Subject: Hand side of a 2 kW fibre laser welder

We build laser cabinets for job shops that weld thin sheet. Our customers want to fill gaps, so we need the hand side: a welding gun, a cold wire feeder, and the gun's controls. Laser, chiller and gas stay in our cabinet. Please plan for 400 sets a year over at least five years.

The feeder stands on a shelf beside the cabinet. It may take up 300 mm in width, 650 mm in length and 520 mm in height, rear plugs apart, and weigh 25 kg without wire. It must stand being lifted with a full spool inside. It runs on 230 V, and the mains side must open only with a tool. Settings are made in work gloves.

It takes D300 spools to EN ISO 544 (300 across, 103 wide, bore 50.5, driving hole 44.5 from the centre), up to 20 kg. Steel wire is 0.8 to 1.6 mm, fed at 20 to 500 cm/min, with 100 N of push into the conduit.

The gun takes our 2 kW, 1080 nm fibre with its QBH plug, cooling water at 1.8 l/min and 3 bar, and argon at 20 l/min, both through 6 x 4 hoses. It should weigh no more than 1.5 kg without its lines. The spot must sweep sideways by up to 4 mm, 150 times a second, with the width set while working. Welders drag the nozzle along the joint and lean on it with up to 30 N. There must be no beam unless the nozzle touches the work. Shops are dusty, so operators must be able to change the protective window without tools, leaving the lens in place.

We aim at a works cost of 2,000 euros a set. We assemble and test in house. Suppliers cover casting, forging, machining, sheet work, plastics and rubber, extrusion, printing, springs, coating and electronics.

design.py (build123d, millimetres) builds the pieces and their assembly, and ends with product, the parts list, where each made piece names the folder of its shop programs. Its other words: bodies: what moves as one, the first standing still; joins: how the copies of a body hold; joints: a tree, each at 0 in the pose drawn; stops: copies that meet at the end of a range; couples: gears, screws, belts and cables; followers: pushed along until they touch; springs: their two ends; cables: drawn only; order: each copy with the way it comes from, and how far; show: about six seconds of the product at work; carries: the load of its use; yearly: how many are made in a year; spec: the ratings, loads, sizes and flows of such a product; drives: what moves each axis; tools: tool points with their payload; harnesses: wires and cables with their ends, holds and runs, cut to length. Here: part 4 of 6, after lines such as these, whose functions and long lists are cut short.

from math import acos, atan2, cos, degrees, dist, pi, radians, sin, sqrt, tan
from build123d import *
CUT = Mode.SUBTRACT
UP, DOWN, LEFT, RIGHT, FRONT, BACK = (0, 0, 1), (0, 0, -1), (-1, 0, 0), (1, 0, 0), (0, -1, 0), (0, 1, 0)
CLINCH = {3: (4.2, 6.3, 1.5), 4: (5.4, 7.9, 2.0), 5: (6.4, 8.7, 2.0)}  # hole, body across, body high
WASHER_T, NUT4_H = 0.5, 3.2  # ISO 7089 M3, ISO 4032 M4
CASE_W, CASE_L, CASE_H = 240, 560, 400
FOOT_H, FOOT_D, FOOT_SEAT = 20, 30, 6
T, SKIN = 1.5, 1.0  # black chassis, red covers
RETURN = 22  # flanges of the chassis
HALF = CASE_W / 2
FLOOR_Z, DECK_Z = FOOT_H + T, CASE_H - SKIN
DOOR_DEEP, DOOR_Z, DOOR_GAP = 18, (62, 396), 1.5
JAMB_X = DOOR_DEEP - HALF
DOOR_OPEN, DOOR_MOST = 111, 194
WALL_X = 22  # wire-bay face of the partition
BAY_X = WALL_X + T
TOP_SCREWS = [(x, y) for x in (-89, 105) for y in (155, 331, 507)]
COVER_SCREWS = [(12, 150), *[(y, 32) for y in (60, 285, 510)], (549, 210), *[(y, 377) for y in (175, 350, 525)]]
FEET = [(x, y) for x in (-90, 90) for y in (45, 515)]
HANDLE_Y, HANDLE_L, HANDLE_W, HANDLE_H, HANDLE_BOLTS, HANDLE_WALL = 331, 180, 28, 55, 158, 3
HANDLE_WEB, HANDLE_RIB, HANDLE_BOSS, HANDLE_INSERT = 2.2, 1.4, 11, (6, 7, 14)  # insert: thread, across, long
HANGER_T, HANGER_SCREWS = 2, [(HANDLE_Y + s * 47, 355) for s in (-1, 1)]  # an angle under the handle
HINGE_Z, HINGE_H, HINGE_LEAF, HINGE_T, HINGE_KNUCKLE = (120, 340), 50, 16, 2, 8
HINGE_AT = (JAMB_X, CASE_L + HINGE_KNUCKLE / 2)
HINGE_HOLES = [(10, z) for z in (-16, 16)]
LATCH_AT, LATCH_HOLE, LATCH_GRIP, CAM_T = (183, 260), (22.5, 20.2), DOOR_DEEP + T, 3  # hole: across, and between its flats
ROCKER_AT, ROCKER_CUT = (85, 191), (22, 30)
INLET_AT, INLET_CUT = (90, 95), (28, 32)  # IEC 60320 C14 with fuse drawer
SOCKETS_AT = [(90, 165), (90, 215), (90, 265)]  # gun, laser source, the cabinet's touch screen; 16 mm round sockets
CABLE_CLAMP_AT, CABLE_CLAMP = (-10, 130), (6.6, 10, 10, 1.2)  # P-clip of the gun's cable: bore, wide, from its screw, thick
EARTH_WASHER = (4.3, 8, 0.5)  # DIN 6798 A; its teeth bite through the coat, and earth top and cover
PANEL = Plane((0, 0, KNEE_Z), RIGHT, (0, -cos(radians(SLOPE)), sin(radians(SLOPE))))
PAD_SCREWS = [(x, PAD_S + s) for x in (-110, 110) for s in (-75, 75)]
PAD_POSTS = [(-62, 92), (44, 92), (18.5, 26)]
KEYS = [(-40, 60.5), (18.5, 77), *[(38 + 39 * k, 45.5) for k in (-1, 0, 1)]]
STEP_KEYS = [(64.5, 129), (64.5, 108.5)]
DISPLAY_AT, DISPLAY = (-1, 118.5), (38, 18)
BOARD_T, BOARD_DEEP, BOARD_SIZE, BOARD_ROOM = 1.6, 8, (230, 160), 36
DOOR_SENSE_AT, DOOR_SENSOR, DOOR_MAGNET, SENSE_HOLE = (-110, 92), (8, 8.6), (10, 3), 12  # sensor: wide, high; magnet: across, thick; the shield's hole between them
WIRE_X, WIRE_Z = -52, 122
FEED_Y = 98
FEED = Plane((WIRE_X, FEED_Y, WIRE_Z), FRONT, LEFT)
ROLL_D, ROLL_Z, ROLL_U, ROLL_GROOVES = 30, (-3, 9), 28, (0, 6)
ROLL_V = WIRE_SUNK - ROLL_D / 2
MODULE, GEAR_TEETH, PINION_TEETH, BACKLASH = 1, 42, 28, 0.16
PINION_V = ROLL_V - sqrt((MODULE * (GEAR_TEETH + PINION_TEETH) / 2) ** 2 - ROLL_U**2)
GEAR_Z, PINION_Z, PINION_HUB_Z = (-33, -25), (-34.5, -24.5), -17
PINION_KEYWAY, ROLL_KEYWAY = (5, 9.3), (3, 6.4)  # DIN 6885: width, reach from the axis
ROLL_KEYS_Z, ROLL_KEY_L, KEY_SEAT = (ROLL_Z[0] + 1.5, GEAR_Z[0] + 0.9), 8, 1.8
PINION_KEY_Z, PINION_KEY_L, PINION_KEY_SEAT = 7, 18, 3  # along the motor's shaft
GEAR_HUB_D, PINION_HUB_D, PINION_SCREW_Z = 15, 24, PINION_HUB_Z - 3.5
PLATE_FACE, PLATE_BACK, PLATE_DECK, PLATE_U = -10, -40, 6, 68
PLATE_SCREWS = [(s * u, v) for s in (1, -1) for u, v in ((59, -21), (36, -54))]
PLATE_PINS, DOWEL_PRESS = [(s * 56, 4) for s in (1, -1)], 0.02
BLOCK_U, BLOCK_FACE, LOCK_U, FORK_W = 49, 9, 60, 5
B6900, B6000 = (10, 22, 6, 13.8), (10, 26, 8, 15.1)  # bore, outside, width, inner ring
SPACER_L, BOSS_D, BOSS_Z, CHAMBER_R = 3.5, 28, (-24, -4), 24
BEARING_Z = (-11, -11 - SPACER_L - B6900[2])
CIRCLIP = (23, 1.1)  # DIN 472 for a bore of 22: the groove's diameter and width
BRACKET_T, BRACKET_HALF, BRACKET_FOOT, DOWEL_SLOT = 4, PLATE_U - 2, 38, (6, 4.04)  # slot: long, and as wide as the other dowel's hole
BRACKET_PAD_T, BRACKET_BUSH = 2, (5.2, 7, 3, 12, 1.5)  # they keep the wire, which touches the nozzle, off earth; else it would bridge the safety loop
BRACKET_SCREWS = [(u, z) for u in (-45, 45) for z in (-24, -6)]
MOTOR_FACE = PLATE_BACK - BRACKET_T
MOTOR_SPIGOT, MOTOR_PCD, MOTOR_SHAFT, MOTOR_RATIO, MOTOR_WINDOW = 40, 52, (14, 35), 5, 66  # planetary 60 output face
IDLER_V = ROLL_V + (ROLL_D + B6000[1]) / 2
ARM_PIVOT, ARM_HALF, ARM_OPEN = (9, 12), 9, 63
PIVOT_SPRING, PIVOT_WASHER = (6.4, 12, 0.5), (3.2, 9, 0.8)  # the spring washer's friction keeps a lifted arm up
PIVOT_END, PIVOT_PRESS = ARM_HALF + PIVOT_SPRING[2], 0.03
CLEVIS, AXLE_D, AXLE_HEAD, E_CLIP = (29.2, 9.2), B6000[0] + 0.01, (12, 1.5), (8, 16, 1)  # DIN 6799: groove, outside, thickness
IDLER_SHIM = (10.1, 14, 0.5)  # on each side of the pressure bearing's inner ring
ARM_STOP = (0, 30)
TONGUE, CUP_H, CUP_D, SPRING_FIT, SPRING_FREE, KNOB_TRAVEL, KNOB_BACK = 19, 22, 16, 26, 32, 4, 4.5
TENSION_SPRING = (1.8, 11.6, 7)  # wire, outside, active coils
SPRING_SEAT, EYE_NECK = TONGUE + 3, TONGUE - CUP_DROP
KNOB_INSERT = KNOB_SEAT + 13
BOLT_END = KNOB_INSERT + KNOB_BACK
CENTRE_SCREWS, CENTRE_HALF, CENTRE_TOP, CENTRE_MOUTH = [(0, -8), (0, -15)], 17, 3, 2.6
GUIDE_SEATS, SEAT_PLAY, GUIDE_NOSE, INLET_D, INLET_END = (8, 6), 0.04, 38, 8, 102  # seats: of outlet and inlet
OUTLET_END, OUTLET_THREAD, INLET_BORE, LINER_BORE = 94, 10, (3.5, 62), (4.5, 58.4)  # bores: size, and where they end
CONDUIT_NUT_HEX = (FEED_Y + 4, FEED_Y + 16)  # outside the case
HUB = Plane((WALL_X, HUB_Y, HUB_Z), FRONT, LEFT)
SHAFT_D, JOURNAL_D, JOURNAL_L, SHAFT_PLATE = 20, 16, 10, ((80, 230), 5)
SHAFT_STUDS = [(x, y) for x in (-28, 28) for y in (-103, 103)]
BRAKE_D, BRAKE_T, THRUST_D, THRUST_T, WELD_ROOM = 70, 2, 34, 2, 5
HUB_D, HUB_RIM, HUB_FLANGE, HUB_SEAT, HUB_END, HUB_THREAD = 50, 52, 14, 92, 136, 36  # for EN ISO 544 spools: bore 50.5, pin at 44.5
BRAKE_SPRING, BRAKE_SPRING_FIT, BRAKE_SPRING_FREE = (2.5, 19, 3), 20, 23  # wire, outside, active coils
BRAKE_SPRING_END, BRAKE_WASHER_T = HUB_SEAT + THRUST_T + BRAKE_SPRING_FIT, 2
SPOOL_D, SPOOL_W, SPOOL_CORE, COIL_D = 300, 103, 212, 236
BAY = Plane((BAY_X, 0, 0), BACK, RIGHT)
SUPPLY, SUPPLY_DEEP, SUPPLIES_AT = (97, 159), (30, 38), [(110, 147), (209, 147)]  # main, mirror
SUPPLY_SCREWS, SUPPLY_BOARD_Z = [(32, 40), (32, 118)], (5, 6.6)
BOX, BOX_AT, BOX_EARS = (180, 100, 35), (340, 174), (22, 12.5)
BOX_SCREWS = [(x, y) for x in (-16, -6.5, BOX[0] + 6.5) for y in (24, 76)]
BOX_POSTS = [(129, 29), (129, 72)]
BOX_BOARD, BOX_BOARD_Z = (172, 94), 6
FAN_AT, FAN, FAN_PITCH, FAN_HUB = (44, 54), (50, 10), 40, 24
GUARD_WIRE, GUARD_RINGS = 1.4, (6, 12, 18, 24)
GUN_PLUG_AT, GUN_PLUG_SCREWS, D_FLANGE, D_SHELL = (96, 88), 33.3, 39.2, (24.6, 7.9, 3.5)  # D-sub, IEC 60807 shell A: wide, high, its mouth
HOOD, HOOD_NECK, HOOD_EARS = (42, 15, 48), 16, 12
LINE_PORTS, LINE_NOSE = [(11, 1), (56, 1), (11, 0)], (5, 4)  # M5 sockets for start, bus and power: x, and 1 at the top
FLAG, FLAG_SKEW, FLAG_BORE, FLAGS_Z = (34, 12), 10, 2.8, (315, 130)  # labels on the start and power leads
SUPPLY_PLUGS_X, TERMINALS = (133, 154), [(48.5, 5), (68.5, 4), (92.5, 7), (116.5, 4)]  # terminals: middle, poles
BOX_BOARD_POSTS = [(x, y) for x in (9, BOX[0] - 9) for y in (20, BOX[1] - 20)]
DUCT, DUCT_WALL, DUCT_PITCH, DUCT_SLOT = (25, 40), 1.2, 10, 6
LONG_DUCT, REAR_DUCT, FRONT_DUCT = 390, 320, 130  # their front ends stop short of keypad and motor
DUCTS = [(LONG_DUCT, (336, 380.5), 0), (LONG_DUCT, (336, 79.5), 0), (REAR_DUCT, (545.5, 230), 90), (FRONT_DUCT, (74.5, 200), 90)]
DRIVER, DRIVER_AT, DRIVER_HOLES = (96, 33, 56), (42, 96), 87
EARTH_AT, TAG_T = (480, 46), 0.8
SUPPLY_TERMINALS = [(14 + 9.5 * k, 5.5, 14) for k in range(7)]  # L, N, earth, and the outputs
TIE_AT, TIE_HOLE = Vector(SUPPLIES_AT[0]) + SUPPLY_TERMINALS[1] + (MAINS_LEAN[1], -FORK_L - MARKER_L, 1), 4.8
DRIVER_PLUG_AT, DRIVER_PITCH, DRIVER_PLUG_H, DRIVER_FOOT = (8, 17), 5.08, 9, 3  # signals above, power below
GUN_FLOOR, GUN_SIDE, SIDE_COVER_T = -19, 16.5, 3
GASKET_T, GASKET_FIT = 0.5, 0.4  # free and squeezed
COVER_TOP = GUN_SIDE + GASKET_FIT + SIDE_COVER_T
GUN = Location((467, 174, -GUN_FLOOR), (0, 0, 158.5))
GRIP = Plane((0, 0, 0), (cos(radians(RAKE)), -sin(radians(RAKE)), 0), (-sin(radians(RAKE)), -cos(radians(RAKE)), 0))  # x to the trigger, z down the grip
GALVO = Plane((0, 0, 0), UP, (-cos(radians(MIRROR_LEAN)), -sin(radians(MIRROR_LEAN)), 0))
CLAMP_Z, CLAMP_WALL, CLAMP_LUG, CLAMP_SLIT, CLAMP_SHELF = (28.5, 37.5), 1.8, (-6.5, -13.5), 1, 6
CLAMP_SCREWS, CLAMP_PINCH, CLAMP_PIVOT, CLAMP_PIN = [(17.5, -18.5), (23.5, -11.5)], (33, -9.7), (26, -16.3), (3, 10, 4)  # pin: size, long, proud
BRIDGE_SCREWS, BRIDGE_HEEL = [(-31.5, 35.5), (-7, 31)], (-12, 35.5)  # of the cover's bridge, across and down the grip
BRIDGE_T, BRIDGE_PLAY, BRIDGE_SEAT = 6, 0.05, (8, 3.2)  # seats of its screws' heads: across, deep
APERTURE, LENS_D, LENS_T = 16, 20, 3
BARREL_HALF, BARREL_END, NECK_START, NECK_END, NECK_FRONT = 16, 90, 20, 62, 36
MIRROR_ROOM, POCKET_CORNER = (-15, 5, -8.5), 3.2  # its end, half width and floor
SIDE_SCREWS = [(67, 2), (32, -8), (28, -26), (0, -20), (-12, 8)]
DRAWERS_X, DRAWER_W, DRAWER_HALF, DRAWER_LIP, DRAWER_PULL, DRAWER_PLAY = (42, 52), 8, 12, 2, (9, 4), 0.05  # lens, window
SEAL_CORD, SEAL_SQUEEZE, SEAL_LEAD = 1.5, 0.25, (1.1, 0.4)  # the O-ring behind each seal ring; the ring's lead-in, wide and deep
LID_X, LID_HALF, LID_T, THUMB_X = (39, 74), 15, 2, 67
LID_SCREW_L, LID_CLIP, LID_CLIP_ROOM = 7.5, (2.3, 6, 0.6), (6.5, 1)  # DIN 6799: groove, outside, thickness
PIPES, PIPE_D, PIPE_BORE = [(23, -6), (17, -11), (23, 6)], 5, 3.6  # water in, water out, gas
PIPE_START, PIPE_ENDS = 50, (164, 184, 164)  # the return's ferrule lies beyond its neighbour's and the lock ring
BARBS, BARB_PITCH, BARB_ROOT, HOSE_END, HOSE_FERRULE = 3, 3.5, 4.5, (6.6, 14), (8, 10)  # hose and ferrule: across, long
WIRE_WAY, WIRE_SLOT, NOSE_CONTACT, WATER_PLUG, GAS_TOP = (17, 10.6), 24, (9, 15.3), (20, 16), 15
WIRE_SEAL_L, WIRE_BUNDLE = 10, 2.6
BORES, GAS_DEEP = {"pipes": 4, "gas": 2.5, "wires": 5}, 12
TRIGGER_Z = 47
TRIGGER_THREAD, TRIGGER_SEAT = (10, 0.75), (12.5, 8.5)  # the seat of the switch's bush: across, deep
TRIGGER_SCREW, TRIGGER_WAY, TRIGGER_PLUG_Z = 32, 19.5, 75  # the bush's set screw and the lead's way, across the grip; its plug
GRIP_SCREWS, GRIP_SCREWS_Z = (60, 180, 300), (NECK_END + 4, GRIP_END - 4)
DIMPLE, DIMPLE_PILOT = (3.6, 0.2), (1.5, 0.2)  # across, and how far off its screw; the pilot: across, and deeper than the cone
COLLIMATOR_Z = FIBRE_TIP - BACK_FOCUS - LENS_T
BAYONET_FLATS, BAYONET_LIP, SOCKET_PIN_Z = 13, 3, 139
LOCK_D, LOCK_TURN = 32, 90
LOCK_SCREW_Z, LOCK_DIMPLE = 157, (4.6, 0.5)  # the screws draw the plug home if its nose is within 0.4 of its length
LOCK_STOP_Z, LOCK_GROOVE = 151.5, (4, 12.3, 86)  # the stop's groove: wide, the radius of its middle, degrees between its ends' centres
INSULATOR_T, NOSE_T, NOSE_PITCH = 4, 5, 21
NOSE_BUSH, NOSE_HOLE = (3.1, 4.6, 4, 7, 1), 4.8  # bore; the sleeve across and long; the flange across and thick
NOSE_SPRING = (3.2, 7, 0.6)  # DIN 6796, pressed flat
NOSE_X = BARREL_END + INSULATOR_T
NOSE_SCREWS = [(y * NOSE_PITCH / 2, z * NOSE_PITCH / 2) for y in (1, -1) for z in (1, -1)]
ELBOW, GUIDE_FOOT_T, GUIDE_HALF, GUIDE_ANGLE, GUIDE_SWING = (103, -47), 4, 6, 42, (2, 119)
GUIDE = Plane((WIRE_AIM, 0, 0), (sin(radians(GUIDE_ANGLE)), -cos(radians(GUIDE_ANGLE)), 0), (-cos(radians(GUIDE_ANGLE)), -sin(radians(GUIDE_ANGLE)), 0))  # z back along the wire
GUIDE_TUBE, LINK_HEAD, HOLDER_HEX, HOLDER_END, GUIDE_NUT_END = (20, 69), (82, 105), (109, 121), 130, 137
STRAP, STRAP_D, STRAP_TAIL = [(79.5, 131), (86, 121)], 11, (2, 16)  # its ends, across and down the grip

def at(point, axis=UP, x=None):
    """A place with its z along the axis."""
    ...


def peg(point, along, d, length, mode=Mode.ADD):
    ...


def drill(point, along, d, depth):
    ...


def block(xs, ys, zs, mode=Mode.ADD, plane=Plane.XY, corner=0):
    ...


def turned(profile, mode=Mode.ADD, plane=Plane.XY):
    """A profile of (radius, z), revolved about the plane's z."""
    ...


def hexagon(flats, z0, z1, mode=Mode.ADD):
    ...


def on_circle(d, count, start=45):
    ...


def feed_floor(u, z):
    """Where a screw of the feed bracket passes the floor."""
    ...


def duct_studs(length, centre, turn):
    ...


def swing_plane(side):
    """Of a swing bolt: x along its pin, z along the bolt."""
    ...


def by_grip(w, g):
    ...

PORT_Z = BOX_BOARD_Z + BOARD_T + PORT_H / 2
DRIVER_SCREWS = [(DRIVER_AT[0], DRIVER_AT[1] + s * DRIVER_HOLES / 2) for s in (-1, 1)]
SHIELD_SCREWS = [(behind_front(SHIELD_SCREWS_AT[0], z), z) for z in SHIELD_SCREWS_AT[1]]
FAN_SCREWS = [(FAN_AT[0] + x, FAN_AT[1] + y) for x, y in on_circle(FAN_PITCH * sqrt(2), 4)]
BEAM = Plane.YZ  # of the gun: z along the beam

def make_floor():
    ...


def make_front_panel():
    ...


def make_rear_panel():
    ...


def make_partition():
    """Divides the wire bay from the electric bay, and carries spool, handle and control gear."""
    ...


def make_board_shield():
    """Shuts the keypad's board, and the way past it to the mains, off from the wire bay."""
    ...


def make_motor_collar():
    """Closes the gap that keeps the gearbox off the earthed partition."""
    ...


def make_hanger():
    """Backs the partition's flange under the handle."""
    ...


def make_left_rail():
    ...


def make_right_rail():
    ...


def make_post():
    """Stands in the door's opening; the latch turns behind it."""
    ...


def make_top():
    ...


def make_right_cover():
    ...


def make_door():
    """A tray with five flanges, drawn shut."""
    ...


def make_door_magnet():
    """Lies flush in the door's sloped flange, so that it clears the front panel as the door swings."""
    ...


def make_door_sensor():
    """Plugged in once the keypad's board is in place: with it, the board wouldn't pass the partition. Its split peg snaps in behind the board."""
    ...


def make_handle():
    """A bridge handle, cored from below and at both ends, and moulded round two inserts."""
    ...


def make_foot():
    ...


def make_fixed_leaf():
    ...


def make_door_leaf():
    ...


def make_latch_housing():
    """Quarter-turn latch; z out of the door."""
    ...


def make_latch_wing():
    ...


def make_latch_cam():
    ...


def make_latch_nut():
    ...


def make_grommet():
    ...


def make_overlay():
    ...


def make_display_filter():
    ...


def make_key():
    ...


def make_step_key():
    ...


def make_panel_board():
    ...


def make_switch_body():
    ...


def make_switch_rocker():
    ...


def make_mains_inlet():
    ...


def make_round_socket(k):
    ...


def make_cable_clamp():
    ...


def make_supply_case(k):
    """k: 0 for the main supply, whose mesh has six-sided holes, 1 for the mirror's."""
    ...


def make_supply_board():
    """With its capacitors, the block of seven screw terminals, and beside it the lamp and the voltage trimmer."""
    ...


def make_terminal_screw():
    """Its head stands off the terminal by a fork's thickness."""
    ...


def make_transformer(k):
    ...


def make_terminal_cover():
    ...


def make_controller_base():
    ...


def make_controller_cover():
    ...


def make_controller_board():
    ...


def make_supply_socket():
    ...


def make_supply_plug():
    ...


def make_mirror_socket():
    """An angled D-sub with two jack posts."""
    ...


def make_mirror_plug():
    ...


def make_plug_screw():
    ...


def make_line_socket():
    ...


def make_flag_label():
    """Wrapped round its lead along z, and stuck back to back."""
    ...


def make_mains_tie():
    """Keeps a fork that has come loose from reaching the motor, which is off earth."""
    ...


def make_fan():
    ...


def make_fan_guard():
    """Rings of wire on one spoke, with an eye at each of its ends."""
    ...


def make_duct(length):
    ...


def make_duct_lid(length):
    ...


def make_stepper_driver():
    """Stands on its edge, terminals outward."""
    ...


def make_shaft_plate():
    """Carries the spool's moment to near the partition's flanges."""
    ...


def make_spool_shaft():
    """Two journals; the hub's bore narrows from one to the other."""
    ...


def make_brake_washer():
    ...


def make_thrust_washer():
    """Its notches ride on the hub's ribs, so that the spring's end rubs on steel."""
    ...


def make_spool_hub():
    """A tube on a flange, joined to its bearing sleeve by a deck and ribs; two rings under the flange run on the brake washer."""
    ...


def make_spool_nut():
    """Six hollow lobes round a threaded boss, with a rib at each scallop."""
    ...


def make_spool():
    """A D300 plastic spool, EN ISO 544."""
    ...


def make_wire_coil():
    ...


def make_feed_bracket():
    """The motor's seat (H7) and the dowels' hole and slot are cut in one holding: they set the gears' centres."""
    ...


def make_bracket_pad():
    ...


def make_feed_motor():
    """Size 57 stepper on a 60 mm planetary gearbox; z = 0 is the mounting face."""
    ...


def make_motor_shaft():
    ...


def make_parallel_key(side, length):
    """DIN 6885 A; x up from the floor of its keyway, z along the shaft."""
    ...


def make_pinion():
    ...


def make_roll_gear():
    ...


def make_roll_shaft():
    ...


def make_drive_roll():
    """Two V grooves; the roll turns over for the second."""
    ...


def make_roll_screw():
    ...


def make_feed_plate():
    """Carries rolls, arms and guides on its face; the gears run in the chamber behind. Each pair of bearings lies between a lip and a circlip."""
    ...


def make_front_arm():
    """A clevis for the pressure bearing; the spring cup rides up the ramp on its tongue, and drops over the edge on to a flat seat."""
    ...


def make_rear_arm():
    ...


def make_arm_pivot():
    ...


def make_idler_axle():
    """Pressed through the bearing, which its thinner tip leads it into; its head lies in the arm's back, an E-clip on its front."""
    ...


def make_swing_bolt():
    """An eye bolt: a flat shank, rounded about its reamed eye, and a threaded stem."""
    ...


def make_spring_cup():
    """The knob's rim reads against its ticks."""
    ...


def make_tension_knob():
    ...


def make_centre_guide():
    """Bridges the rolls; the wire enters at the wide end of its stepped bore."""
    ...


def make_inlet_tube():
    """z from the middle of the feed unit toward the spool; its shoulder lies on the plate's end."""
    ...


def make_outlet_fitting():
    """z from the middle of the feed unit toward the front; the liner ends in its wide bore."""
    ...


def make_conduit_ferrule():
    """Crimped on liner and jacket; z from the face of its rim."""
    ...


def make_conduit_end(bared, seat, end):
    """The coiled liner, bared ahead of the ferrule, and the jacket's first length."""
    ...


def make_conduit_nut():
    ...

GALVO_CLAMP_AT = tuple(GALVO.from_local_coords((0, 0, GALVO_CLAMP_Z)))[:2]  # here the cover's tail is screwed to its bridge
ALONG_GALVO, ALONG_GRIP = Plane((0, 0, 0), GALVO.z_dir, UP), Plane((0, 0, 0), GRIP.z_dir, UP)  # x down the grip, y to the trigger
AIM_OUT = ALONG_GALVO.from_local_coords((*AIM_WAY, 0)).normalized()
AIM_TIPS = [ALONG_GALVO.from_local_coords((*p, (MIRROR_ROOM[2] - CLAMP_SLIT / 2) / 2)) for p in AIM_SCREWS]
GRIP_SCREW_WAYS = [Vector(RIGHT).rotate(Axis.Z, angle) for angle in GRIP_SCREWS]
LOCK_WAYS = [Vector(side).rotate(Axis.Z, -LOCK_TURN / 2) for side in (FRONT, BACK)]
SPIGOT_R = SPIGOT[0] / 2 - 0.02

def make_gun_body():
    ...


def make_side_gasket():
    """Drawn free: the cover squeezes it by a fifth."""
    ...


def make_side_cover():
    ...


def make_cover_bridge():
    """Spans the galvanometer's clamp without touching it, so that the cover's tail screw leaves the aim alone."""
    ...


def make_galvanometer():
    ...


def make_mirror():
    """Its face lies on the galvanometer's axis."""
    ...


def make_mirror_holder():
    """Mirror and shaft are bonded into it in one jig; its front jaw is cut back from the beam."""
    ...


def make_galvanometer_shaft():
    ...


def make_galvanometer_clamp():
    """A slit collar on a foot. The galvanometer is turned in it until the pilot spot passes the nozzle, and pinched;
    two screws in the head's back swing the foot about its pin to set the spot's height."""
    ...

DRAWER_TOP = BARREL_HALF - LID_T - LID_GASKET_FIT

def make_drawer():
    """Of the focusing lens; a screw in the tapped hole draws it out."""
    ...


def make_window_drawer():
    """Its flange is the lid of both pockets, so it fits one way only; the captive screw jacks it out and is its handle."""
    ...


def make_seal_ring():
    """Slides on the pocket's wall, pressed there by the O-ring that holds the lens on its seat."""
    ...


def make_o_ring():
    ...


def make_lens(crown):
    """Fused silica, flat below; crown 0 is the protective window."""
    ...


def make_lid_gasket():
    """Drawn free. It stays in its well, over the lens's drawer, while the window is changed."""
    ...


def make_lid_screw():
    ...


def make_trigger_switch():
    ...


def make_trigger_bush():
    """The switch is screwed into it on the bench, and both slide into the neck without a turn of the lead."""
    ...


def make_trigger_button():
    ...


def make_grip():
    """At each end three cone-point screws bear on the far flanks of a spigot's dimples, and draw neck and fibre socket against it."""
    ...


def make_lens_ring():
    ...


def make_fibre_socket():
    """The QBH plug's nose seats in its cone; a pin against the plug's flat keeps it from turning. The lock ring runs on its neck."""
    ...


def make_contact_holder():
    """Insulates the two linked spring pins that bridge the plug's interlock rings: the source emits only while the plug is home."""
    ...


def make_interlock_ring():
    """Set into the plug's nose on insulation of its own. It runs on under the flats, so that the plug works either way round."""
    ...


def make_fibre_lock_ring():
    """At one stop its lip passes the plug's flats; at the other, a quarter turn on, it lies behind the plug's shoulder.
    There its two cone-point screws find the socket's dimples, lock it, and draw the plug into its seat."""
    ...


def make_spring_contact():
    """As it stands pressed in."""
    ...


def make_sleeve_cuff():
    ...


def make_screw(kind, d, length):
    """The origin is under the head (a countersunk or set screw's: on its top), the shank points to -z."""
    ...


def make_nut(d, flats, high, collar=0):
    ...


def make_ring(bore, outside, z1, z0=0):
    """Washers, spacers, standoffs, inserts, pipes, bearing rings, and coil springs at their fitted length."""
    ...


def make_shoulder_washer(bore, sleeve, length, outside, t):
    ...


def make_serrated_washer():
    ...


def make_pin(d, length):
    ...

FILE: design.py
def make_clinch_nut(d):
    hole, across, high = CLINCH[d]
    with BuildPart() as nut:
        turned([(d / 2, -0.9), (hole / 2, -0.9), (hole / 2, 0), (across / 2, 0), (across / 2, high), (d / 2, high)])
    return nut.part


def make_brake_spring():
    return make_ring(BRAKE_SPRING[1] - 2 * BRAKE_SPRING[0], BRAKE_SPRING[1], BRAKE_SPRING_FIT)


def make_tension_spring():
    return make_ring(TENSION_SPRING[1] - 2 * TENSION_SPRING[0], TENSION_SPRING[1], SPRING_FIT)


def make_bearing_spacer():
    return make_ring(B6900[0] + 0.1, 13, SPACER_L)


def make_outer_spacer():
    return make_ring(19, B6900[1] - 0.1, SPACER_L)


def make_circlip():
    """DIN 472, as it sits in its groove."""
    with BuildPart() as clip:
        with BuildSketch():
            Circle(CIRCLIP[0] / 2)
            with Locations((0.5, 0)):
                Circle(CIRCLIP[0] / 2 - 2, mode=CUT)
            with Locations((9.5, 2.7), (9.5, -2.7)):
                Circle(1.5)
                Circle(0.7, mode=CUT)
            Rectangle(CIRCLIP[0], 2.6, align=(Align.MIN, Align.CENTER), mode=CUT)
        extrude(amount=1)
    return clip.part


def make_e_clip(groove, outside, t):
    with BuildPart() as clip:
        peg((0, 0, 0), UP, outside, t)
        drill((0, 0, 0), UP, groove, t)
        block((0, outside), (-0.41 * groove, 0.41 * groove), (0, t), CUT)
    return clip.part


def make_gun_pipe(end):
    """Its hose is pushed over the barbs, and a ferrule is screwed along the hose until it squeezes it there."""
    start, r, root = PIPE_START, PIPE_D / 2, BARB_ROOT / 2
    barbs = [p for k in range(BARBS, 0, -1) for z in [end - k * BARB_PITCH] for p in ((root, z), (r, z), (r, z + 0.5), (root, z + BARB_PITCH - 1))]
    with BuildPart() as pipe:
        turned([(PIPE_BORE / 2, start), (r, start), (r, barbs[0][1] - 1), (root, barbs[0][1] - 1), *barbs, (root, end), (PIPE_BORE / 2, end)])
    return pipe.part


def make_wire_seal():
    """Potting in the neck: it shuts the optics off from the air, and takes any pull off the solder joints."""
    # It fills the room between the single wires too
    return make_ring(WIRE_BUNDLE, BORES["wires"], WIRE_SEAL_L)


def make_cone_screw(d, length):
    """ISO 4027; the origin is the apex of its cone."""
    with BuildPart() as screw:
        turned([(0, 0.5), (0.5, 0.5), (d / 2, d / 2), (d / 2, length + 0.5), (0, length + 0.5)])
        hexagon(d / 2, length - 1, length + 0.5, CUT)
    return screw.part


def make_dog_screw(d, length):
    """ISO 4028; the origin is on its top."""
    with BuildPart() as screw:
        turned([(0, -length), (d / 3, -length), (d / 3, d / 2 - length), (d / 2, d / 2 - length), (d / 2, 0), (0, 0)])
        hexagon(d / 2, -1.2, 0, CUT)
    return screw.part


def make_water_plug():
    with BuildPart() as plug:
        turned([(0, 0), (5, 0), (5, 4.4), (4.4, 5), (0, 5)])
        hexagon(5, 0, 3, CUT)
    return plug.part


# ================================================================ places
DOOR = Pos(*HINGE_AT) * Rot(0, 0, -DOOR_OPEN) * Pos(-HINGE_AT[0], -HINGE_AT[1])
LATCH = DOOR * at((-HALF, *LATCH_AT), LEFT, FRONT)
ROCKER = at((ROCKER_AT[0], 0, ROCKER_AT[1]), FRONT, RIGHT)
INLET, *SOCKETS = [at((x, CASE_L, z), BACK, LEFT) for x, z in (INLET_AT, *SOCKETS_AT)]
ANCHOR = at((CABLE_CLAMP_AT[0], CASE_L, CABLE_CLAMP_AT[1]), BACK, RIGHT)
PAD, UNIT, AXLE, WALL = PANEL.location, FEED.location, HUB.location, BAY.location
CONTROL, SUPPLIES = WALL * Pos(*BOX_AT), [WALL * Pos(*p) for p in SUPPLIES_AT]
MOTOR, OUTLET = UNIT * Pos(0, PINION_V, MOTOR_FACE), UNIT * at((0, 0, 0), RIGHT)
SIDES = (1, -1)  # front, rear
SWINGS = [UNIT * swing_plane(s).location for s in SIDES]
NOSE, HANDGRIP, ROTOR, WIRE_GUIDE = GUN * BEAM.location, GUN * GRIP.location, GUN * GALVO.location, GUN * GUIDE.location
TRIGGER = HANDGRIP * at((NECK_FRONT, 0, TRIGGER_Z), RIGHT)
CRADLE, INTERLOCK = GUN * ALONG_GALVO.location, HANDGRIP * at((0, 0, SOCKET_PIN_Z), FRONT, UP)
STRAP_ENDS = [(HANDGRIP * Pos(w, 0, g)).position for w, g in STRAP]
FLIP = Rot(180, 0, 0)


def gear_turn(side):
    """The turn at which a roll gear meshes with the pinion."""
    toward = degrees(atan2(ROLL_V - PINION_V, side * ROLL_U))
    return (toward + 180 - 360 / GEAR_TEETH * (0.5 - toward * PINION_TEETH / 360)) % (360 / GEAR_TEETH)


def in_dimple(out, g, dimple):
    """Where a cone-point screw's apex stands when it bears on the flank."""
    across, draw = dimple
    return HANDGRIP * at(out * (SPIGOT_R - across / 2 + draw) + (0, 0, g), out)


def port(x, top=1):
    """Where a socket's axis passes the controller's wall."""
    return CONTROL * at((x, top * BOX[1], PORT_Z), *((BACK, LEFT) if top else (FRONT, RIGHT)))


SUPPLY_PORTS, MIRROR_PORT = [port(x) for x in SUPPLY_PLUGS_X], port(GUN_PLUG_AT[0])
FLAGS = [at((BAY_X + PORT_Z, BOX_AT[0] + LINE_PORTS[0][0], z), UP, FRONT) for z in FLAGS_Z]
ROLLS = [UNIT * Pos(s * ROLL_U, ROLL_V) * Rot(0, 0, gear_turn(s)) for s in SIDES]
IDLERS = [UNIT * Pos(s * ROLL_U, IDLER_V) for s in SIDES]
PIVOTS = [UNIT * Pos(s * ARM_PIVOT[0], ARM_PIVOT[1]) for s in SIDES]
HINGE_BOLTS = [(body * at((JAMB_X + s * x, CASE_L, z + dz), FRONT), sheet)
               for body, s, sheet in ((Location(), 1, T), (DOOR, -1, SKIN)) for z in HINGE_Z for x, dz in HINGE_HOLES]
NOSE_SEATS = [NOSE * Pos(y, z, NOSE_X + NOSE_T + GUIDE_FOOT_T * (y < 0)) for y, z in NOSE_SCREWS]
NOSE_STACK = NOSE_BUSH[4] + WASHER_T + NOSE_SPRING[2]
DUCT_PLACES = [WALL * Pos(*centre) * Rot(0, 0, turn) for _, centre, turn in DUCTS]

if __name__ == "__main__":
    clinch4, clinch5, nut3, nut4, nut5 = make_clinch_nut(4), make_clinch_nut(5), make_nut(3, 5.5, 2.4), make_nut(4, 7, NUT4_H), make_nut(5, 8, 4.7)
    pan3x4, pan3x6, pan3x16 = (make_screw("ISO7045", 3, length) for length in (4, 6, 16))
    pan4x8, pan5x10, pan5x12 = (make_screw("ISO7045", *size) for size in ((4, 8), (5, 10), (5, 12)))
    cap3x16, cap3x20, cap4x35, cap6x16 = (make_screw("ISO4762", *size) for size in ((3, 16), (3, 20), (4, 35), (6, 16)))
    button3x8, button3x16, button5x10 = (make_screw("ISO7380", *size) for size in ((3, 8), (3, 16), (5, 10)))
    sunk3x8 = make_screw("ISO10642", 3, 8)
    nose_bush, bracket_bush = make_shoulder_washer(*NOSE_BUSH), make_shoulder_washer(*BRACKET_BUSH)
    washer3, earth_washer, thin_nut8, socket_nut = make_ring(3.2, 7, WASHER_T), make_serrated_washer(), make_nut(8, 13, 4), make_nut(16, 24, 8)
    foot, fixed_leaf, door_leaf, key_cap, step_key = make_foot(), make_fixed_leaf(), make_door_leaf(), make_key(), make_step_key()
    supply_socket, supply_plug, plug_screw, line_socket, flag_label = make_supply_socket(), make_supply_plug(), make_plug_screw(), make_line_socket(), make_flag_label()
    pad_spacer, handle_insert = make_ring(3.2, 6, BOARD_DEEP - T), make_ring(*HANDLE_INSERT[:2], 0, -HANDLE_INSERT[2])
    pad_post, board_post, cover_post = (make_ring(3, 4.2, high) for high in (BOARD_DEEP, BOX_BOARD_Z, BOX[2] - SKIN))
    terminal_screw, supply_board, long_duct, long_lid = make_terminal_screw(), make_supply_board(), make_duct(LONG_DUCT), make_duct_lid(LONG_DUCT)
    roll_shaft, roll_gear, drive_roll, roll_screw = make_roll_shaft(), make_roll_gear(), make_drive_roll(), make_roll_screw()
    hub_stud, roll_key, bearing_spacer = make_pin(5, 12), make_parallel_key(ROLL_KEYWAY[0], ROLL_KEY_L), make_bearing_spacer()
    outer_spacer, circlip, e_clip, plate_pin = make_outer_spacer(), make_circlip(), make_e_clip(*E_CLIP), make_pin(4, 10)
    shaft_inner, shaft_outer = make_ring(B6900[0], B6900[3], B6900[2]), make_ring(B6900[3], B6900[1], B6900[2])
    idler_inner, idler_outer = make_ring(B6000[0], B6000[3], B6000[2]), make_ring(B6000[3], B6000[1], B6000[2])
    arm_pivot, idler_axle, swing_bolt, swing_pin, spring_cup = make_arm_pivot(), make_idler_axle(), make_swing_bolt(), make_pin(4, 14), make_spring_cup()
    tension_knob, tension_spring, insert6 = make_tension_knob(), make_tension_spring(), make_ring(6, 7, 0, -10)
    pivot_spring, pivot_washer, idler_shim = (make_ring(*size) for size in (PIVOT_SPRING, PIVOT_WASHER, IDLER_SHIM))
    o_ring, seal_ring, gun_pipe, sleeve_cuff, ferrule = make_o_ring(), make_seal_ring(), make_gun_pipe(PIPE_ENDS[0]), make_sleeve_cuff(), make_conduit_ferrule()
    hose_end, hose_ferrule = make_ring(PIPE_D, HOSE_END[0], 0, -HOSE_END[1]), make_ring(HOSE_END[0], HOSE_FERRULE[0], 0, -HOSE_FERRULE[1])
    cap3x8, cap3x12 = (make_screw("ISO4762", 3, length) for length in (8, 12))
    grub4x5, cone4x5, nose_spring = make_screw("ISO4026", 4, 5), make_cone_screw(4, 5), make_ring(*NOSE_SPRING)
    spring_contact, interlock_ring, duct_stud = make_spring_contact(), make_interlock_ring(), make_pin(4, 8)

    assembly = Compound(children=[
        Location() * make_floor(),  # Floor-1
        Location() * make_front_panel(),  # Front panel-1
        Location() * make_rear_panel(),  # Rear panel-1
        Location() * make_partition(),  # Partition-1
        Location() * make_left_rail(),  # Left rail-1
        Location() * make_right_rail(),  # Right rail-1
        Location() * make_post(),  # Post-1
        Location() * make_top(),  # Top-1
        Location() * make_right_cover(),  # Right cover-1
        *[at((x, y, DECK_Z - T), DOWN) * clinch4 for x, y in TOP_SCREWS],  # Top clinch nut
        *[at((x, y, CASE_H)) * earth_washer for x, y in TOP_SCREWS],  # Top washer
        *[at((x, y, CASE_H + EARTH_WASHER[2])) * pan4x8 for x, y in TOP_SCREWS],  # Top screw
        *[at((HALF - T, y, z), LEFT) * clinch4 for y, z in COVER_SCREWS],  # Cover clinch nut
        *[at((HALF + SKIN, y, z), RIGHT) * earth_washer for y, z in COVER_SCREWS],  # Cover washer
        *[at((HALF + SKIN + EARTH_WASHER[2], y, z), RIGHT) * pan4x8 for y, z in COVER_SCREWS],  # Cover screw
        Pos(0, HANDLE_Y, CASE_H) * make_handle(),  # Handle-1
        *[at((0, HANDLE_Y + s * HANDLE_BOLTS / 2, CASE_H), DOWN) * handle_insert for s in SIDES],  # Handle insert
        *[at((0, HANDLE_Y + s * HANDLE_BOLTS / 2, DECK_Z - T - HANGER_T), DOWN) * cap6x16 for s in SIDES],  # Handle screw
        Location() * make_hanger(),  # Hanger-1
        *[WALL * at((*p, -T - HANGER_T), DOWN) * clinch4 for p in HANGER_SCREWS],  # Hanger clinch nut
        *[WALL * Pos(*p) * pan4x8 for p in HANGER_SCREWS],  # Hanger screw
        Location() * make_board_shield(),  # Board shield-1
        *[WALL * at((*p, -2 * T), DOWN) * clinch4 for p in SHIELD_SCREWS],  # Shield clinch nut
        *[WALL * Pos(*p) * earth_washer for p in SHIELD_SCREWS],  # Shield washer
        *[WALL * Pos(*p, EARTH_WASHER[2]) * pan4x8 for p in SHIELD_SCREWS],  # Shield screw
        at((WALL_X, FEED_Y, WIRE_Z + PINION_V), LEFT) * make_motor_collar(),  # Motor collar-1
        *[Pos(x, y, FOOT_H) * foot for x, y in FEET],  # Foot
        *[at((x, y, FLOOR_Z)) * clinch5 for x, y in FEET],  # Foot clinch nut
        *[at((x, y, FOOT_H - FOOT_SEAT), DOWN) * pan5x12 for x, y in FEET],  # Foot screw
        DOOR * make_door(),  # Door-1
        DOOR * PAD * Pos(*DOOR_SENSE_AT, -RETURN - DOOR_GAP) * make_door_magnet(),  # Door magnet-1
        *[Pos(*HINGE_AT, z) * fixed_leaf for z in HINGE_Z],  # Hinge fixed leaf
        *[DOOR * Pos(*HINGE_AT, z) * door_leaf for z in HINGE_Z],  # Hinge door leaf
        *[place * Pos(0, 0, -HINGE_T) * FLIP * sunk3x8 for place, sheet in HINGE_BOLTS],  # Hinge screw
        *[place * Pos(0, 0, sheet) * washer3 for place, sheet in HINGE_BOLTS],  # Hinge washer
        *[place * Pos(0, 0, sheet + WASHER_T) * nut3 for place, sheet in HINGE_BOLTS],  # Hinge nut
        LATCH * make_latch_housing(),  # Latch housing-1
        LATCH * make_latch_wing(),  # Latch wing-1
        LATCH * make_latch_cam(),  # Latch cam-1
        LATCH * at((0, 0, -SKIN), DOWN) * make_latch_nut(),  # Latch nut-1
        LATCH * at((0, 0, -LATCH_GRIP - CAM_T), DOWN) * pan5x10,  # Latch screw-1
        at((WIRE_X, 0, WIRE_Z), FRONT) * make_grommet(),  # Outlet grommet-1
        # Keypad and mains
        PAD * make_overlay(),  # Overlay-1
        PAD * Pos(*DISPLAY_AT) * make_display_filter(),  # Display filter-1
        *[PAD * Pos(*p) * key_cap for p in KEYS],  # Key
        *[PAD * Pos(*p) * step_key for p in STEP_KEYS],  # Step key
        PAD * Pos(0, 0, -BOARD_DEEP - BOARD_T) * make_panel_board(),  # Panel board-1
        PAD * at((*DOOR_SENSE_AT, -BOARD_DEEP - BOARD_T), DOWN) * make_door_sensor(),  # Door sensor-1
        *[PAD * at((*p, 0), DOWN) * pad_post for p in PAD_POSTS],  # Panel standoff
        *[PAD * at((*p, -BOARD_DEEP - BOARD_T), DOWN) * pan3x6 for p in PAD_POSTS],  # Panel board screw
        *[PAD * Pos(*p) * button3x16 for p in PAD_SCREWS],  # Panel screw
        *[PAD * Pos(*p, -BOARD_DEEP) * pad_spacer for p in PAD_SCREWS],  # Panel spacer
        *[PAD * at((*p, -BOARD_DEEP - BOARD_T), DOWN) * nut3 for p in PAD_SCREWS],  # Panel nut
        ROCKER * make_switch_body(),  # Mains switch-1
        ROCKER * make_switch_rocker(),  # Mains switch rocker-1
        INLET * make_mains_inlet(),  # Mains inlet-1
        SOCKETS[0] * make_round_socket(0),  # Signal socket-1
        SOCKETS[1] * make_round_socket(1),  # Source socket-1
        SOCKETS[2] * make_round_socket(2),  # Screen socket-1
        ANCHOR * make_cable_clamp(),  # Cable clamp-1
        ANCHOR * at((0, 0, -T), DOWN) * clinch4,  # Cable clamp clinch nut-1
        ANCHOR * Pos(0, 0, 2 * CABLE_CLAMP[3]) * pan4x8,  # Cable clamp screw-1
        *[at((x, CASE_L - T, z), FRONT) * socket_nut for x, z in SOCKETS_AT],  # Socket nut
        WALL * Pos(*EARTH_AT, -T) * make_pin(4, 16),  # Earth stud-1
        WALL * Pos(*EARTH_AT) * earth_washer,  # Earth washer-1
        *[WALL * Pos(*EARTH_AT, EARTH_WASHER[2] + (NUT4_H + TAG_T) * k) * nut4 for k in range(2)],  # Earth nut
        # Electric bay
        SUPPLIES[0] * make_supply_case(0),  # Main supply-1
        SUPPLIES[0] * supply_board,  # Main supply board-1
        SUPPLIES[0] * make_transformer(0),  # Main supply transformer-1
        *[SUPPLIES[0] * Pos(*p) * terminal_screw for p in SUPPLY_TERMINALS],  # Main supply terminal
        WALL * Pos(TIE_AT) * Rot(90, 0, 0) * make_mains_tie(),  # Mains tie-1
        SUPPLIES[1] * make_supply_case(1),  # Mirror supply-1
        SUPPLIES[1] * supply_board,  # Mirror supply board-1
        SUPPLIES[1] * make_transformer(1),  # Mirror supply transformer-1
        *[SUPPLIES[1] * Pos(*p) * terminal_screw for p in SUPPLY_TERMINALS],  # Mirror supply terminal
        SUPPLIES[1] * make_terminal_cover(),  # Mirror supply terminal cover-1
        *[WALL * at((y + dy, z + dz, -T), DOWN) * pan3x4 for y, z in SUPPLIES_AT for dy, dz in SUPPLY_SCREWS],  # Supply screw
        CONTROL * make_controller_base(),  # Controller base-1
        CONTROL * make_controller_cover(),  # Controller cover-1
        CONTROL * Pos(0, 0, BOX_BOARD_Z) * make_controller_board(),  # Controller board-1
        SUPPLY_PORTS[0] * supply_socket,  # Control socket-1
        SUPPLY_PORTS[0] * supply_plug,  # Control plug-1
        SUPPLY_PORTS[1] * supply_socket,  # Servo socket-1
        SUPPLY_PORTS[1] * supply_plug,  # Servo plug-1
        MIRROR_PORT * make_mirror_socket(),  # Mirror socket-1
        MIRROR_PORT * make_mirror_plug(),  # Mirror plug-1
        *[MIRROR_PORT * Pos(s * GUN_PLUG_SCREWS / 2, 0, HOOD_EARS) * plug_screw for s in SIDES],  # Mirror plug screw
        *[port(*p) * line_socket for p in LINE_PORTS],  # Line socket
        *[place * flag_label for place in FLAGS],  # Flag label
        *[CONTROL * Pos(*p) * board_post for p in BOX_BOARD_POSTS],  # Controller standoff
        *[CONTROL * Pos(*p) * cover_post for p in BOX_POSTS],  # Controller pillar
        *[CONTROL * Pos(*p, BOX_BOARD_Z + BOARD_T) * pan3x6 for p in BOX_BOARD_POSTS],  # Controller board screw
        *[CONTROL * Pos(*p, BOX[2]) * pan3x6 for p in BOX_POSTS],  # Controller cover screw
        *[CONTROL * at((*p, -T), DOWN) * clinch4 for p in BOX_SCREWS],  # Controller clinch nut
        *[CONTROL * Pos(*p, T) * pan4x8 for p in BOX_SCREWS],  # Controller screw
        CONTROL * Pos(*FAN_AT, BOX[2]) * make_fan(),  # Fan-1
        CONTROL * Pos(*FAN_AT, BOX[2] + FAN[1]) * make_fan_guard(),  # Fan guard-1
        *[CONTROL * Pos(*p, BOX[2] + FAN[1] + GUARD_WIRE * (k % 2)) * pan3x16 for k, p in enumerate(FAN_SCREWS)],  # Fan screw
        *[CONTROL * at((*p, BOX[2] - SKIN), DOWN) * nut3 for p in FAN_SCREWS],  # Fan nut
        *[place * long_duct for place in DUCT_PLACES[:2]],  # Long duct
        *[place * long_lid for place in DUCT_PLACES[:2]],  # Long duct lid
        DUCT_PLACES[2] * make_duct(REAR_DUCT),  # Rear duct-1
        DUCT_PLACES[2] * make_duct_lid(REAR_DUCT),  # Rear duct lid-1
        DUCT_PLACES[3] * make_duct(FRONT_DUCT),  # Front duct-1
        DUCT_PLACES[3] * make_duct_lid(FRONT_DUCT),  # Front duct lid-1
        *[WALL * Pos(*p, -T) * duct_stud for one in DUCTS for p in duct_studs(*one)],  # Duct stud
        *[WALL * Pos(*p, DUCT_WALL) * nut4 for one in DUCTS for p in duct_studs(*one)],  # Duct nut
        WALL * Pos(*DRIVER_AT) * make_stepper_driver(),  # Stepper driver-1
        *[WALL * at((*p, -T), DOWN) * clinch4 for p in DRIVER_SCREWS],  # Driver clinch nut
        *[WALL * Pos(*p, DRIVER_FOOT) * pan4x8 for p in DRIVER_SCREWS],  # Driver screw
        # Spool holder
        AXLE * make_shaft_plate(),  # Shaft plate-1
        AXLE * make_spool_shaft(),  # Spool shaft-1
        *[AXLE * Pos(*p, -T) * hub_stud for p in SHAFT_STUDS],  # Shaft plate stud
        *[AXLE * Pos(*p, SHAFT_PLATE[1]) * nut5 for p in SHAFT_STUDS],  # Shaft plate nut
        AXLE * Pos(0, 0, SHAFT_PLATE[1]) * make_brake_washer(),  # Brake washer-1
        AXLE * make_spool_hub(),  # Spool hub-1
        AXLE * Pos(0, 0, HUB_SEAT) * make_thrust_washer(),  # Thrust washer-1
        AXLE * Pos(0, 0, HUB_SEAT + THRUST_T) * make_brake_spring(),  # Brake spring-1
        AXLE * Pos(0, 0, BRAKE_SPRING_END) * make_ring(10.5, 20, BRAKE_WASHER_T),  # Brake nut washer-1
        AXLE * Pos(0, 0, BRAKE_SPRING_END + BRAKE_WASHER_T) * make_nut(10, 16, 8.4, 3),  # Brake nut-1
        AXLE * Pos(0, 0, HUB_FLANGE) * make_spool(),  # Spool-1
        AXLE * Pos(0, 0, HUB_FLANGE) * make_wire_coil(),  # Wire coil-1
        AXLE * Pos(0, 0, HUB_FLANGE + SPOOL_W) * make_spool_nut(),  # Spool nut-1
        # Feed unit
        UNIT * make_feed_bracket(),  # Feed bracket-1
        *[at((*feed_floor(*p), FLOOR_Z + BRACKET_PAD_T + BRACKET_T)) * clinch5 for p in BRACKET_SCREWS],  # Bracket clinch nut
        Pos(0, 0, FLOOR_Z) * make_bracket_pad(),  # Bracket pad-1
        *[at((*feed_floor(*p), FOOT_H), DOWN) * bracket_bush for p in BRACKET_SCREWS],  # Bracket bush
        *[at((*feed_floor(*p), FOOT_H - BRACKET_BUSH[-1]), DOWN) * pan5x12 for p in BRACKET_SCREWS],  # Bracket screw
        MOTOR * make_feed_motor(),  # Feed motor-1
        MOTOR * make_motor_shaft(),  # Feed motor shaft-1
        *[MOTOR * Pos(*p, BRACKET_T) * button5x10 for p in on_circle(MOTOR_PCD, 4)],  # Motor screw
        MOTOR * Pos(MOTOR_SHAFT[0] / 2 - PINION_KEY_SEAT, 0, PINION_KEY_Z) * make_parallel_key(PINION_KEYWAY[0], PINION_KEY_L),  # Pinion key-1
        UNIT * Pos(0, PINION_V) * make_pinion(),  # Pinion-1
        UNIT * at((0, PINION_V + PINION_HUB_D / 2, PINION_SCREW_Z), BACK) * grub4x5,  # Pinion set screw-1
        UNIT * make_feed_plate(),  # Feed plate-1
        *[UNIT * Pos(*p, MOTOR_FACE) * plate_pin for p in PLATE_PINS],  # Feed plate pin
        *[UNIT * Pos(*p, PLATE_FACE) * cap4x35 for p in PLATE_SCREWS],  # Feed plate screw
        *[place * Pos(0, 0, z) * shaft_outer for place in ROLLS for z in BEARING_Z],  # Shaft bearing outer ring
        *[place * Pos(0, 0, z) * shaft_inner for place in ROLLS for z in BEARING_Z],  # Shaft bearing inner ring
        *[place * Pos(0, 0, z - SPACER_L) * bearing_spacer for place in ROLLS for z in BEARING_Z],  # Bearing spacer
        *[place * Pos(0, 0, BEARING_Z[0] - SPACER_L) * outer_spacer for place in ROLLS],  # Outer spacer
        *[place * Pos(0, 0, BEARING_Z[1] - 1) * circlip for place in ROLLS],  # Bearing circlip
        *[place * roll_shaft for place in ROLLS],  # Roll shaft
        *[place * Pos(B6900[0] / 2 - KEY_SEAT, 0, z) * roll_key for place in ROLLS for z in ROLL_KEYS_Z],  # Roll shaft key
        *[place * roll_gear for place in ROLLS],  # Roll gear
        *[place * at((0, 0, GEAR_Z[0]), DOWN) * thin_nut8 for place in ROLLS],  # Gear nut
        *[place * drive_roll for place in ROLLS],  # Drive roll
        *[place * Pos(0, 0, ROLL_Z[1]) * roll_screw for place in ROLLS],  # Roll screw
        UNIT * make_front_arm(),  # Front arm-1
        UNIT * make_rear_arm(),  # Rear arm-1
        *[place * idler_axle for place in IDLERS],  # Pressure roll axle
        *[place * Pos(0, 0, ARM_HALF + 0.05) * Rot(0, 0, -90) * e_clip for place in IDLERS],  # Axle clip
        *[place * Pos(0, 0, -B6000[2] / 2) * idler_inner for place in IDLERS],  # Pressure roll inner ring
        *[place * Pos(0, 0, -B6000[2] / 2) * idler_outer for place in IDLERS],  # Pressure roll outer ring
        *[place * at((0, 0, s * B6000[2] / 2), (0, 0, s)) * idler_shim for place in IDLERS for s in SIDES],  # Pressure roll shim
        *[place * arm_pivot for place in PIVOTS],  # Arm pivot
        *[place * Pos(0, 0, ARM_HALF) * pivot_spring for place in PIVOTS],  # Pivot spring washer
        *[place * Pos(0, 0, PIVOT_END) * pivot_washer for place in PIVOTS],  # Pivot washer
        *[place * Pos(0, 0, PIVOT_END + PIVOT_WASHER[2]) * pan3x6 for place in PIVOTS],  # Pivot screw
        UNIT * Pos(*ARM_STOP, PLATE_FACE - 10) * make_pin(6, 28),  # Arm stop pin-1
        *[place * swing_bolt for place in SWINGS],  # Swing bolt
        *[place * at((s * 7, 0, 0), (-s, 0, 0)) * swing_pin for place, s in zip(SWINGS, SIDES)],  # Swing pin
        *[place * spring_cup for place in SWINGS],  # Spring cup
        *[place * Pos(0, 0, SPRING_SEAT) * tension_spring for place in SWINGS],  # Tension spring
        *[place * tension_knob for place in SWINGS],  # Tension knob
        *[place * Pos(0, 0, KNOB_INSERT) * insert6 for place in SWINGS],  # Knob insert
        *[place * Pos(0, 0, BOLT_END) * washer3 for place in SWINGS],  # Knob stop washer
        *[place * Pos(0, 0, BOLT_END + WASHER_T) * pan3x6 for place in SWINGS],  # Knob stop screw
        UNIT * make_centre_guide(),  # Centre guide-1
        *[UNIT * Pos(*p, CENTRE_TOP) * cap3x20 for p in CENTRE_SCREWS],  # Centre guide screw
        UNIT * at((0, 0, 0), LEFT) * make_inlet_tube(),  # Inlet tube-1
        OUTLET * make_outlet_fitting(),  # Outlet fitting-1
        *[UNIT * Pos(s * LOCK_U, 0, 8 + (d - SEAT_PLAY) / 2) * pan4x8 for s, d in zip(SIDES, GUIDE_SEATS)],  # Guide lock screw
        OUTLET * make_conduit_end(LINER_BORE[1], OUTLET_END, CONDUIT_NUT_HEX[1]),  # Liner start-1
        *[place * ferrule for place in (OUTLET * Pos(0, 0, OUTLET_END), WIRE_GUIDE * Pos(0, 0, HOLDER_END))],  # Conduit ferrule
        OUTLET * make_conduit_nut(),  # Conduit nut-1
        # Gun
        GUN * make_gun_body(),  # Gun body-1
        GUN * Pos(*by_grip(*WATER_PLUG), GUN_FLOOR) * make_water_plug(),  # Water plug-1
        ROTOR * make_galvanometer(),  # Galvanometer-1
        ROTOR * make_galvanometer_shaft(),  # Galvanometer shaft-1
        ROTOR * make_mirror_holder(),  # Mirror holder-1
        ROTOR * make_mirror(),  # Galvanometer mirror-1
        CRADLE * make_galvanometer_clamp(),  # Galvanometer clamp-1
        CRADLE * Pos(*CLAMP_PIVOT, MIRROR_ROOM[2] - CLAMP_PIN[2]) * make_pin(*CLAMP_PIN[:2]),  # Clamp pivot pin-1
        *[CRADLE * Pos(*p, -CLAMP_SLIT / 2) * cap3x12 for p in CLAMP_SCREWS],  # Clamp foot screw
        CRADLE * Pos(*CLAMP_PINCH, CLAMP_SHELF) * cap3x12,  # Clamp pinch screw-1
        *[GUN * at(p + AIM_OUT * 5, AIM_OUT) * grub4x5 for p in AIM_TIPS],  # Aiming screw
        GUN * make_cover_bridge(),  # Cover bridge-1
        *[GUN * Pos(*by_grip(*p), GUN_SIDE - BRIDGE_SEAT[1]) * cap3x8 for p in BRIDGE_SCREWS],  # Bridge screw
        GUN * Pos(0, 0, GUN_SIDE) * make_side_gasket(),  # Side gasket-1
        GUN * Pos(0, 0, GUN_SIDE + GASKET_FIT) * make_side_cover(),  # Side cover-1
        *[GUN * Pos(*p, COVER_TOP) * sunk3x8 for p in SIDE_SCREWS],  # Side cover screw
        GUN * Pos(*GALVO_CLAMP_AT, COVER_TOP) * sunk3x8,  # Cover tail screw-1
        GUN * make_drawer(),  # Drawer-1
        GUN * make_window_drawer(),  # Window drawer-1
        *[NOSE * Pos(0, 0, x) * seal_ring for x in DRAWERS_X],  # Seal ring
        *[NOSE * Pos(0, 0, x + DRAWER_LIP + LENS_T + (SEAL_CORD - SEAL_SQUEEZE) / 2) * o_ring for x in DRAWERS_X],  # Lens O-ring
        NOSE * Pos(0, 0, DRAWERS_X[0] + DRAWER_LIP) * make_lens(0.5),  # Focusing lens-1
        NOSE * Pos(0, 0, DRAWERS_X[1] + DRAWER_LIP) * make_lens(0),  # Protective window-1
        GUN * at((0, DRAWER_TOP, 0), BACK, RIGHT) * make_lid_gasket(),  # Lid gasket-1
        GUN * at((THUMB_X, BARREL_HALF - LID_T - 0.15, 0), FRONT, LEFT) * make_e_clip(*LID_CLIP),  # Lid screw clip-1
        GUN * at((THUMB_X, BARREL_HALF, 0), BACK) * make_lid_screw(),  # Lid screw-1
        TRIGGER * make_trigger_switch(),  # Trigger switch-1
        TRIGGER * make_trigger_button(),  # Trigger button-1
        TRIGGER * make_trigger_bush(),  # Trigger bush-1

        HANDGRIP * Pos(TRIGGER_SCREW, 0, TRIGGER_Z + TRIGGER_SEAT[0] / 2 - 0.03 + 8) * make_screw("ISO4026", 4, 8),  # Trigger set screw-1
        *[HANDGRIP * Pos(*p) * gun_pipe for p in PIPES[::2]],  # Gun pipe
        HANDGRIP * Pos(*PIPES[1]) * make_gun_pipe(PIPE_ENDS[1]),  # Return pipe-1
        *[HANDGRIP * Pos(*p, end) * hose_end for p, end in zip(PIPES, PIPE_ENDS)],  # Hose end
        *[HANDGRIP * Pos(*p, end - 2) * hose_ferrule for p, end in zip(PIPES, PIPE_ENDS)],  # Hose ferrule
        HANDGRIP * Pos(*WIRE_WAY, NECK_END - WIRE_SEAL_L) * make_wire_seal(),  # Wire seal-1
        HANDGRIP * make_grip(),  # Grip-1
        *[in_dimple(out, g, DIMPLE) * cone4x5 for g in GRIP_SCREWS_Z for out in GRIP_SCREW_WAYS],  # Grip set screw
        HANDGRIP * Pos(0, 0, COLLIMATOR_Z + LENS_T) * FLIP * make_lens(1.5),  # Collimating lens-1
        HANDGRIP * make_lens_ring(),  # Lens ring-1
        HANDGRIP * make_fibre_socket(),  # Fibre socket-1
        HANDGRIP * at((GUN_SIDE, 0, SOCKET_PIN_Z), LEFT) * make_pin(2, 10),  # Socket pin-1
        HANDGRIP * make_fibre_lock_ring(),  # Fibre lock ring-1
        *[in_dimple(out, LOCK_SCREW_Z, LOCK_DIMPLE) * cone4x5 for out in LOCK_WAYS],  # Lock ring screw
        HANDGRIP * at(LOCK_WAYS[0] * LOCK_D / 2 + (0, 0, LOCK_STOP_Z), LOCK_WAYS[0]) * make_dog_screw(3, 5),  # Lock ring stop-1
        INTERLOCK * make_contact_holder(),  # Contact holder-1
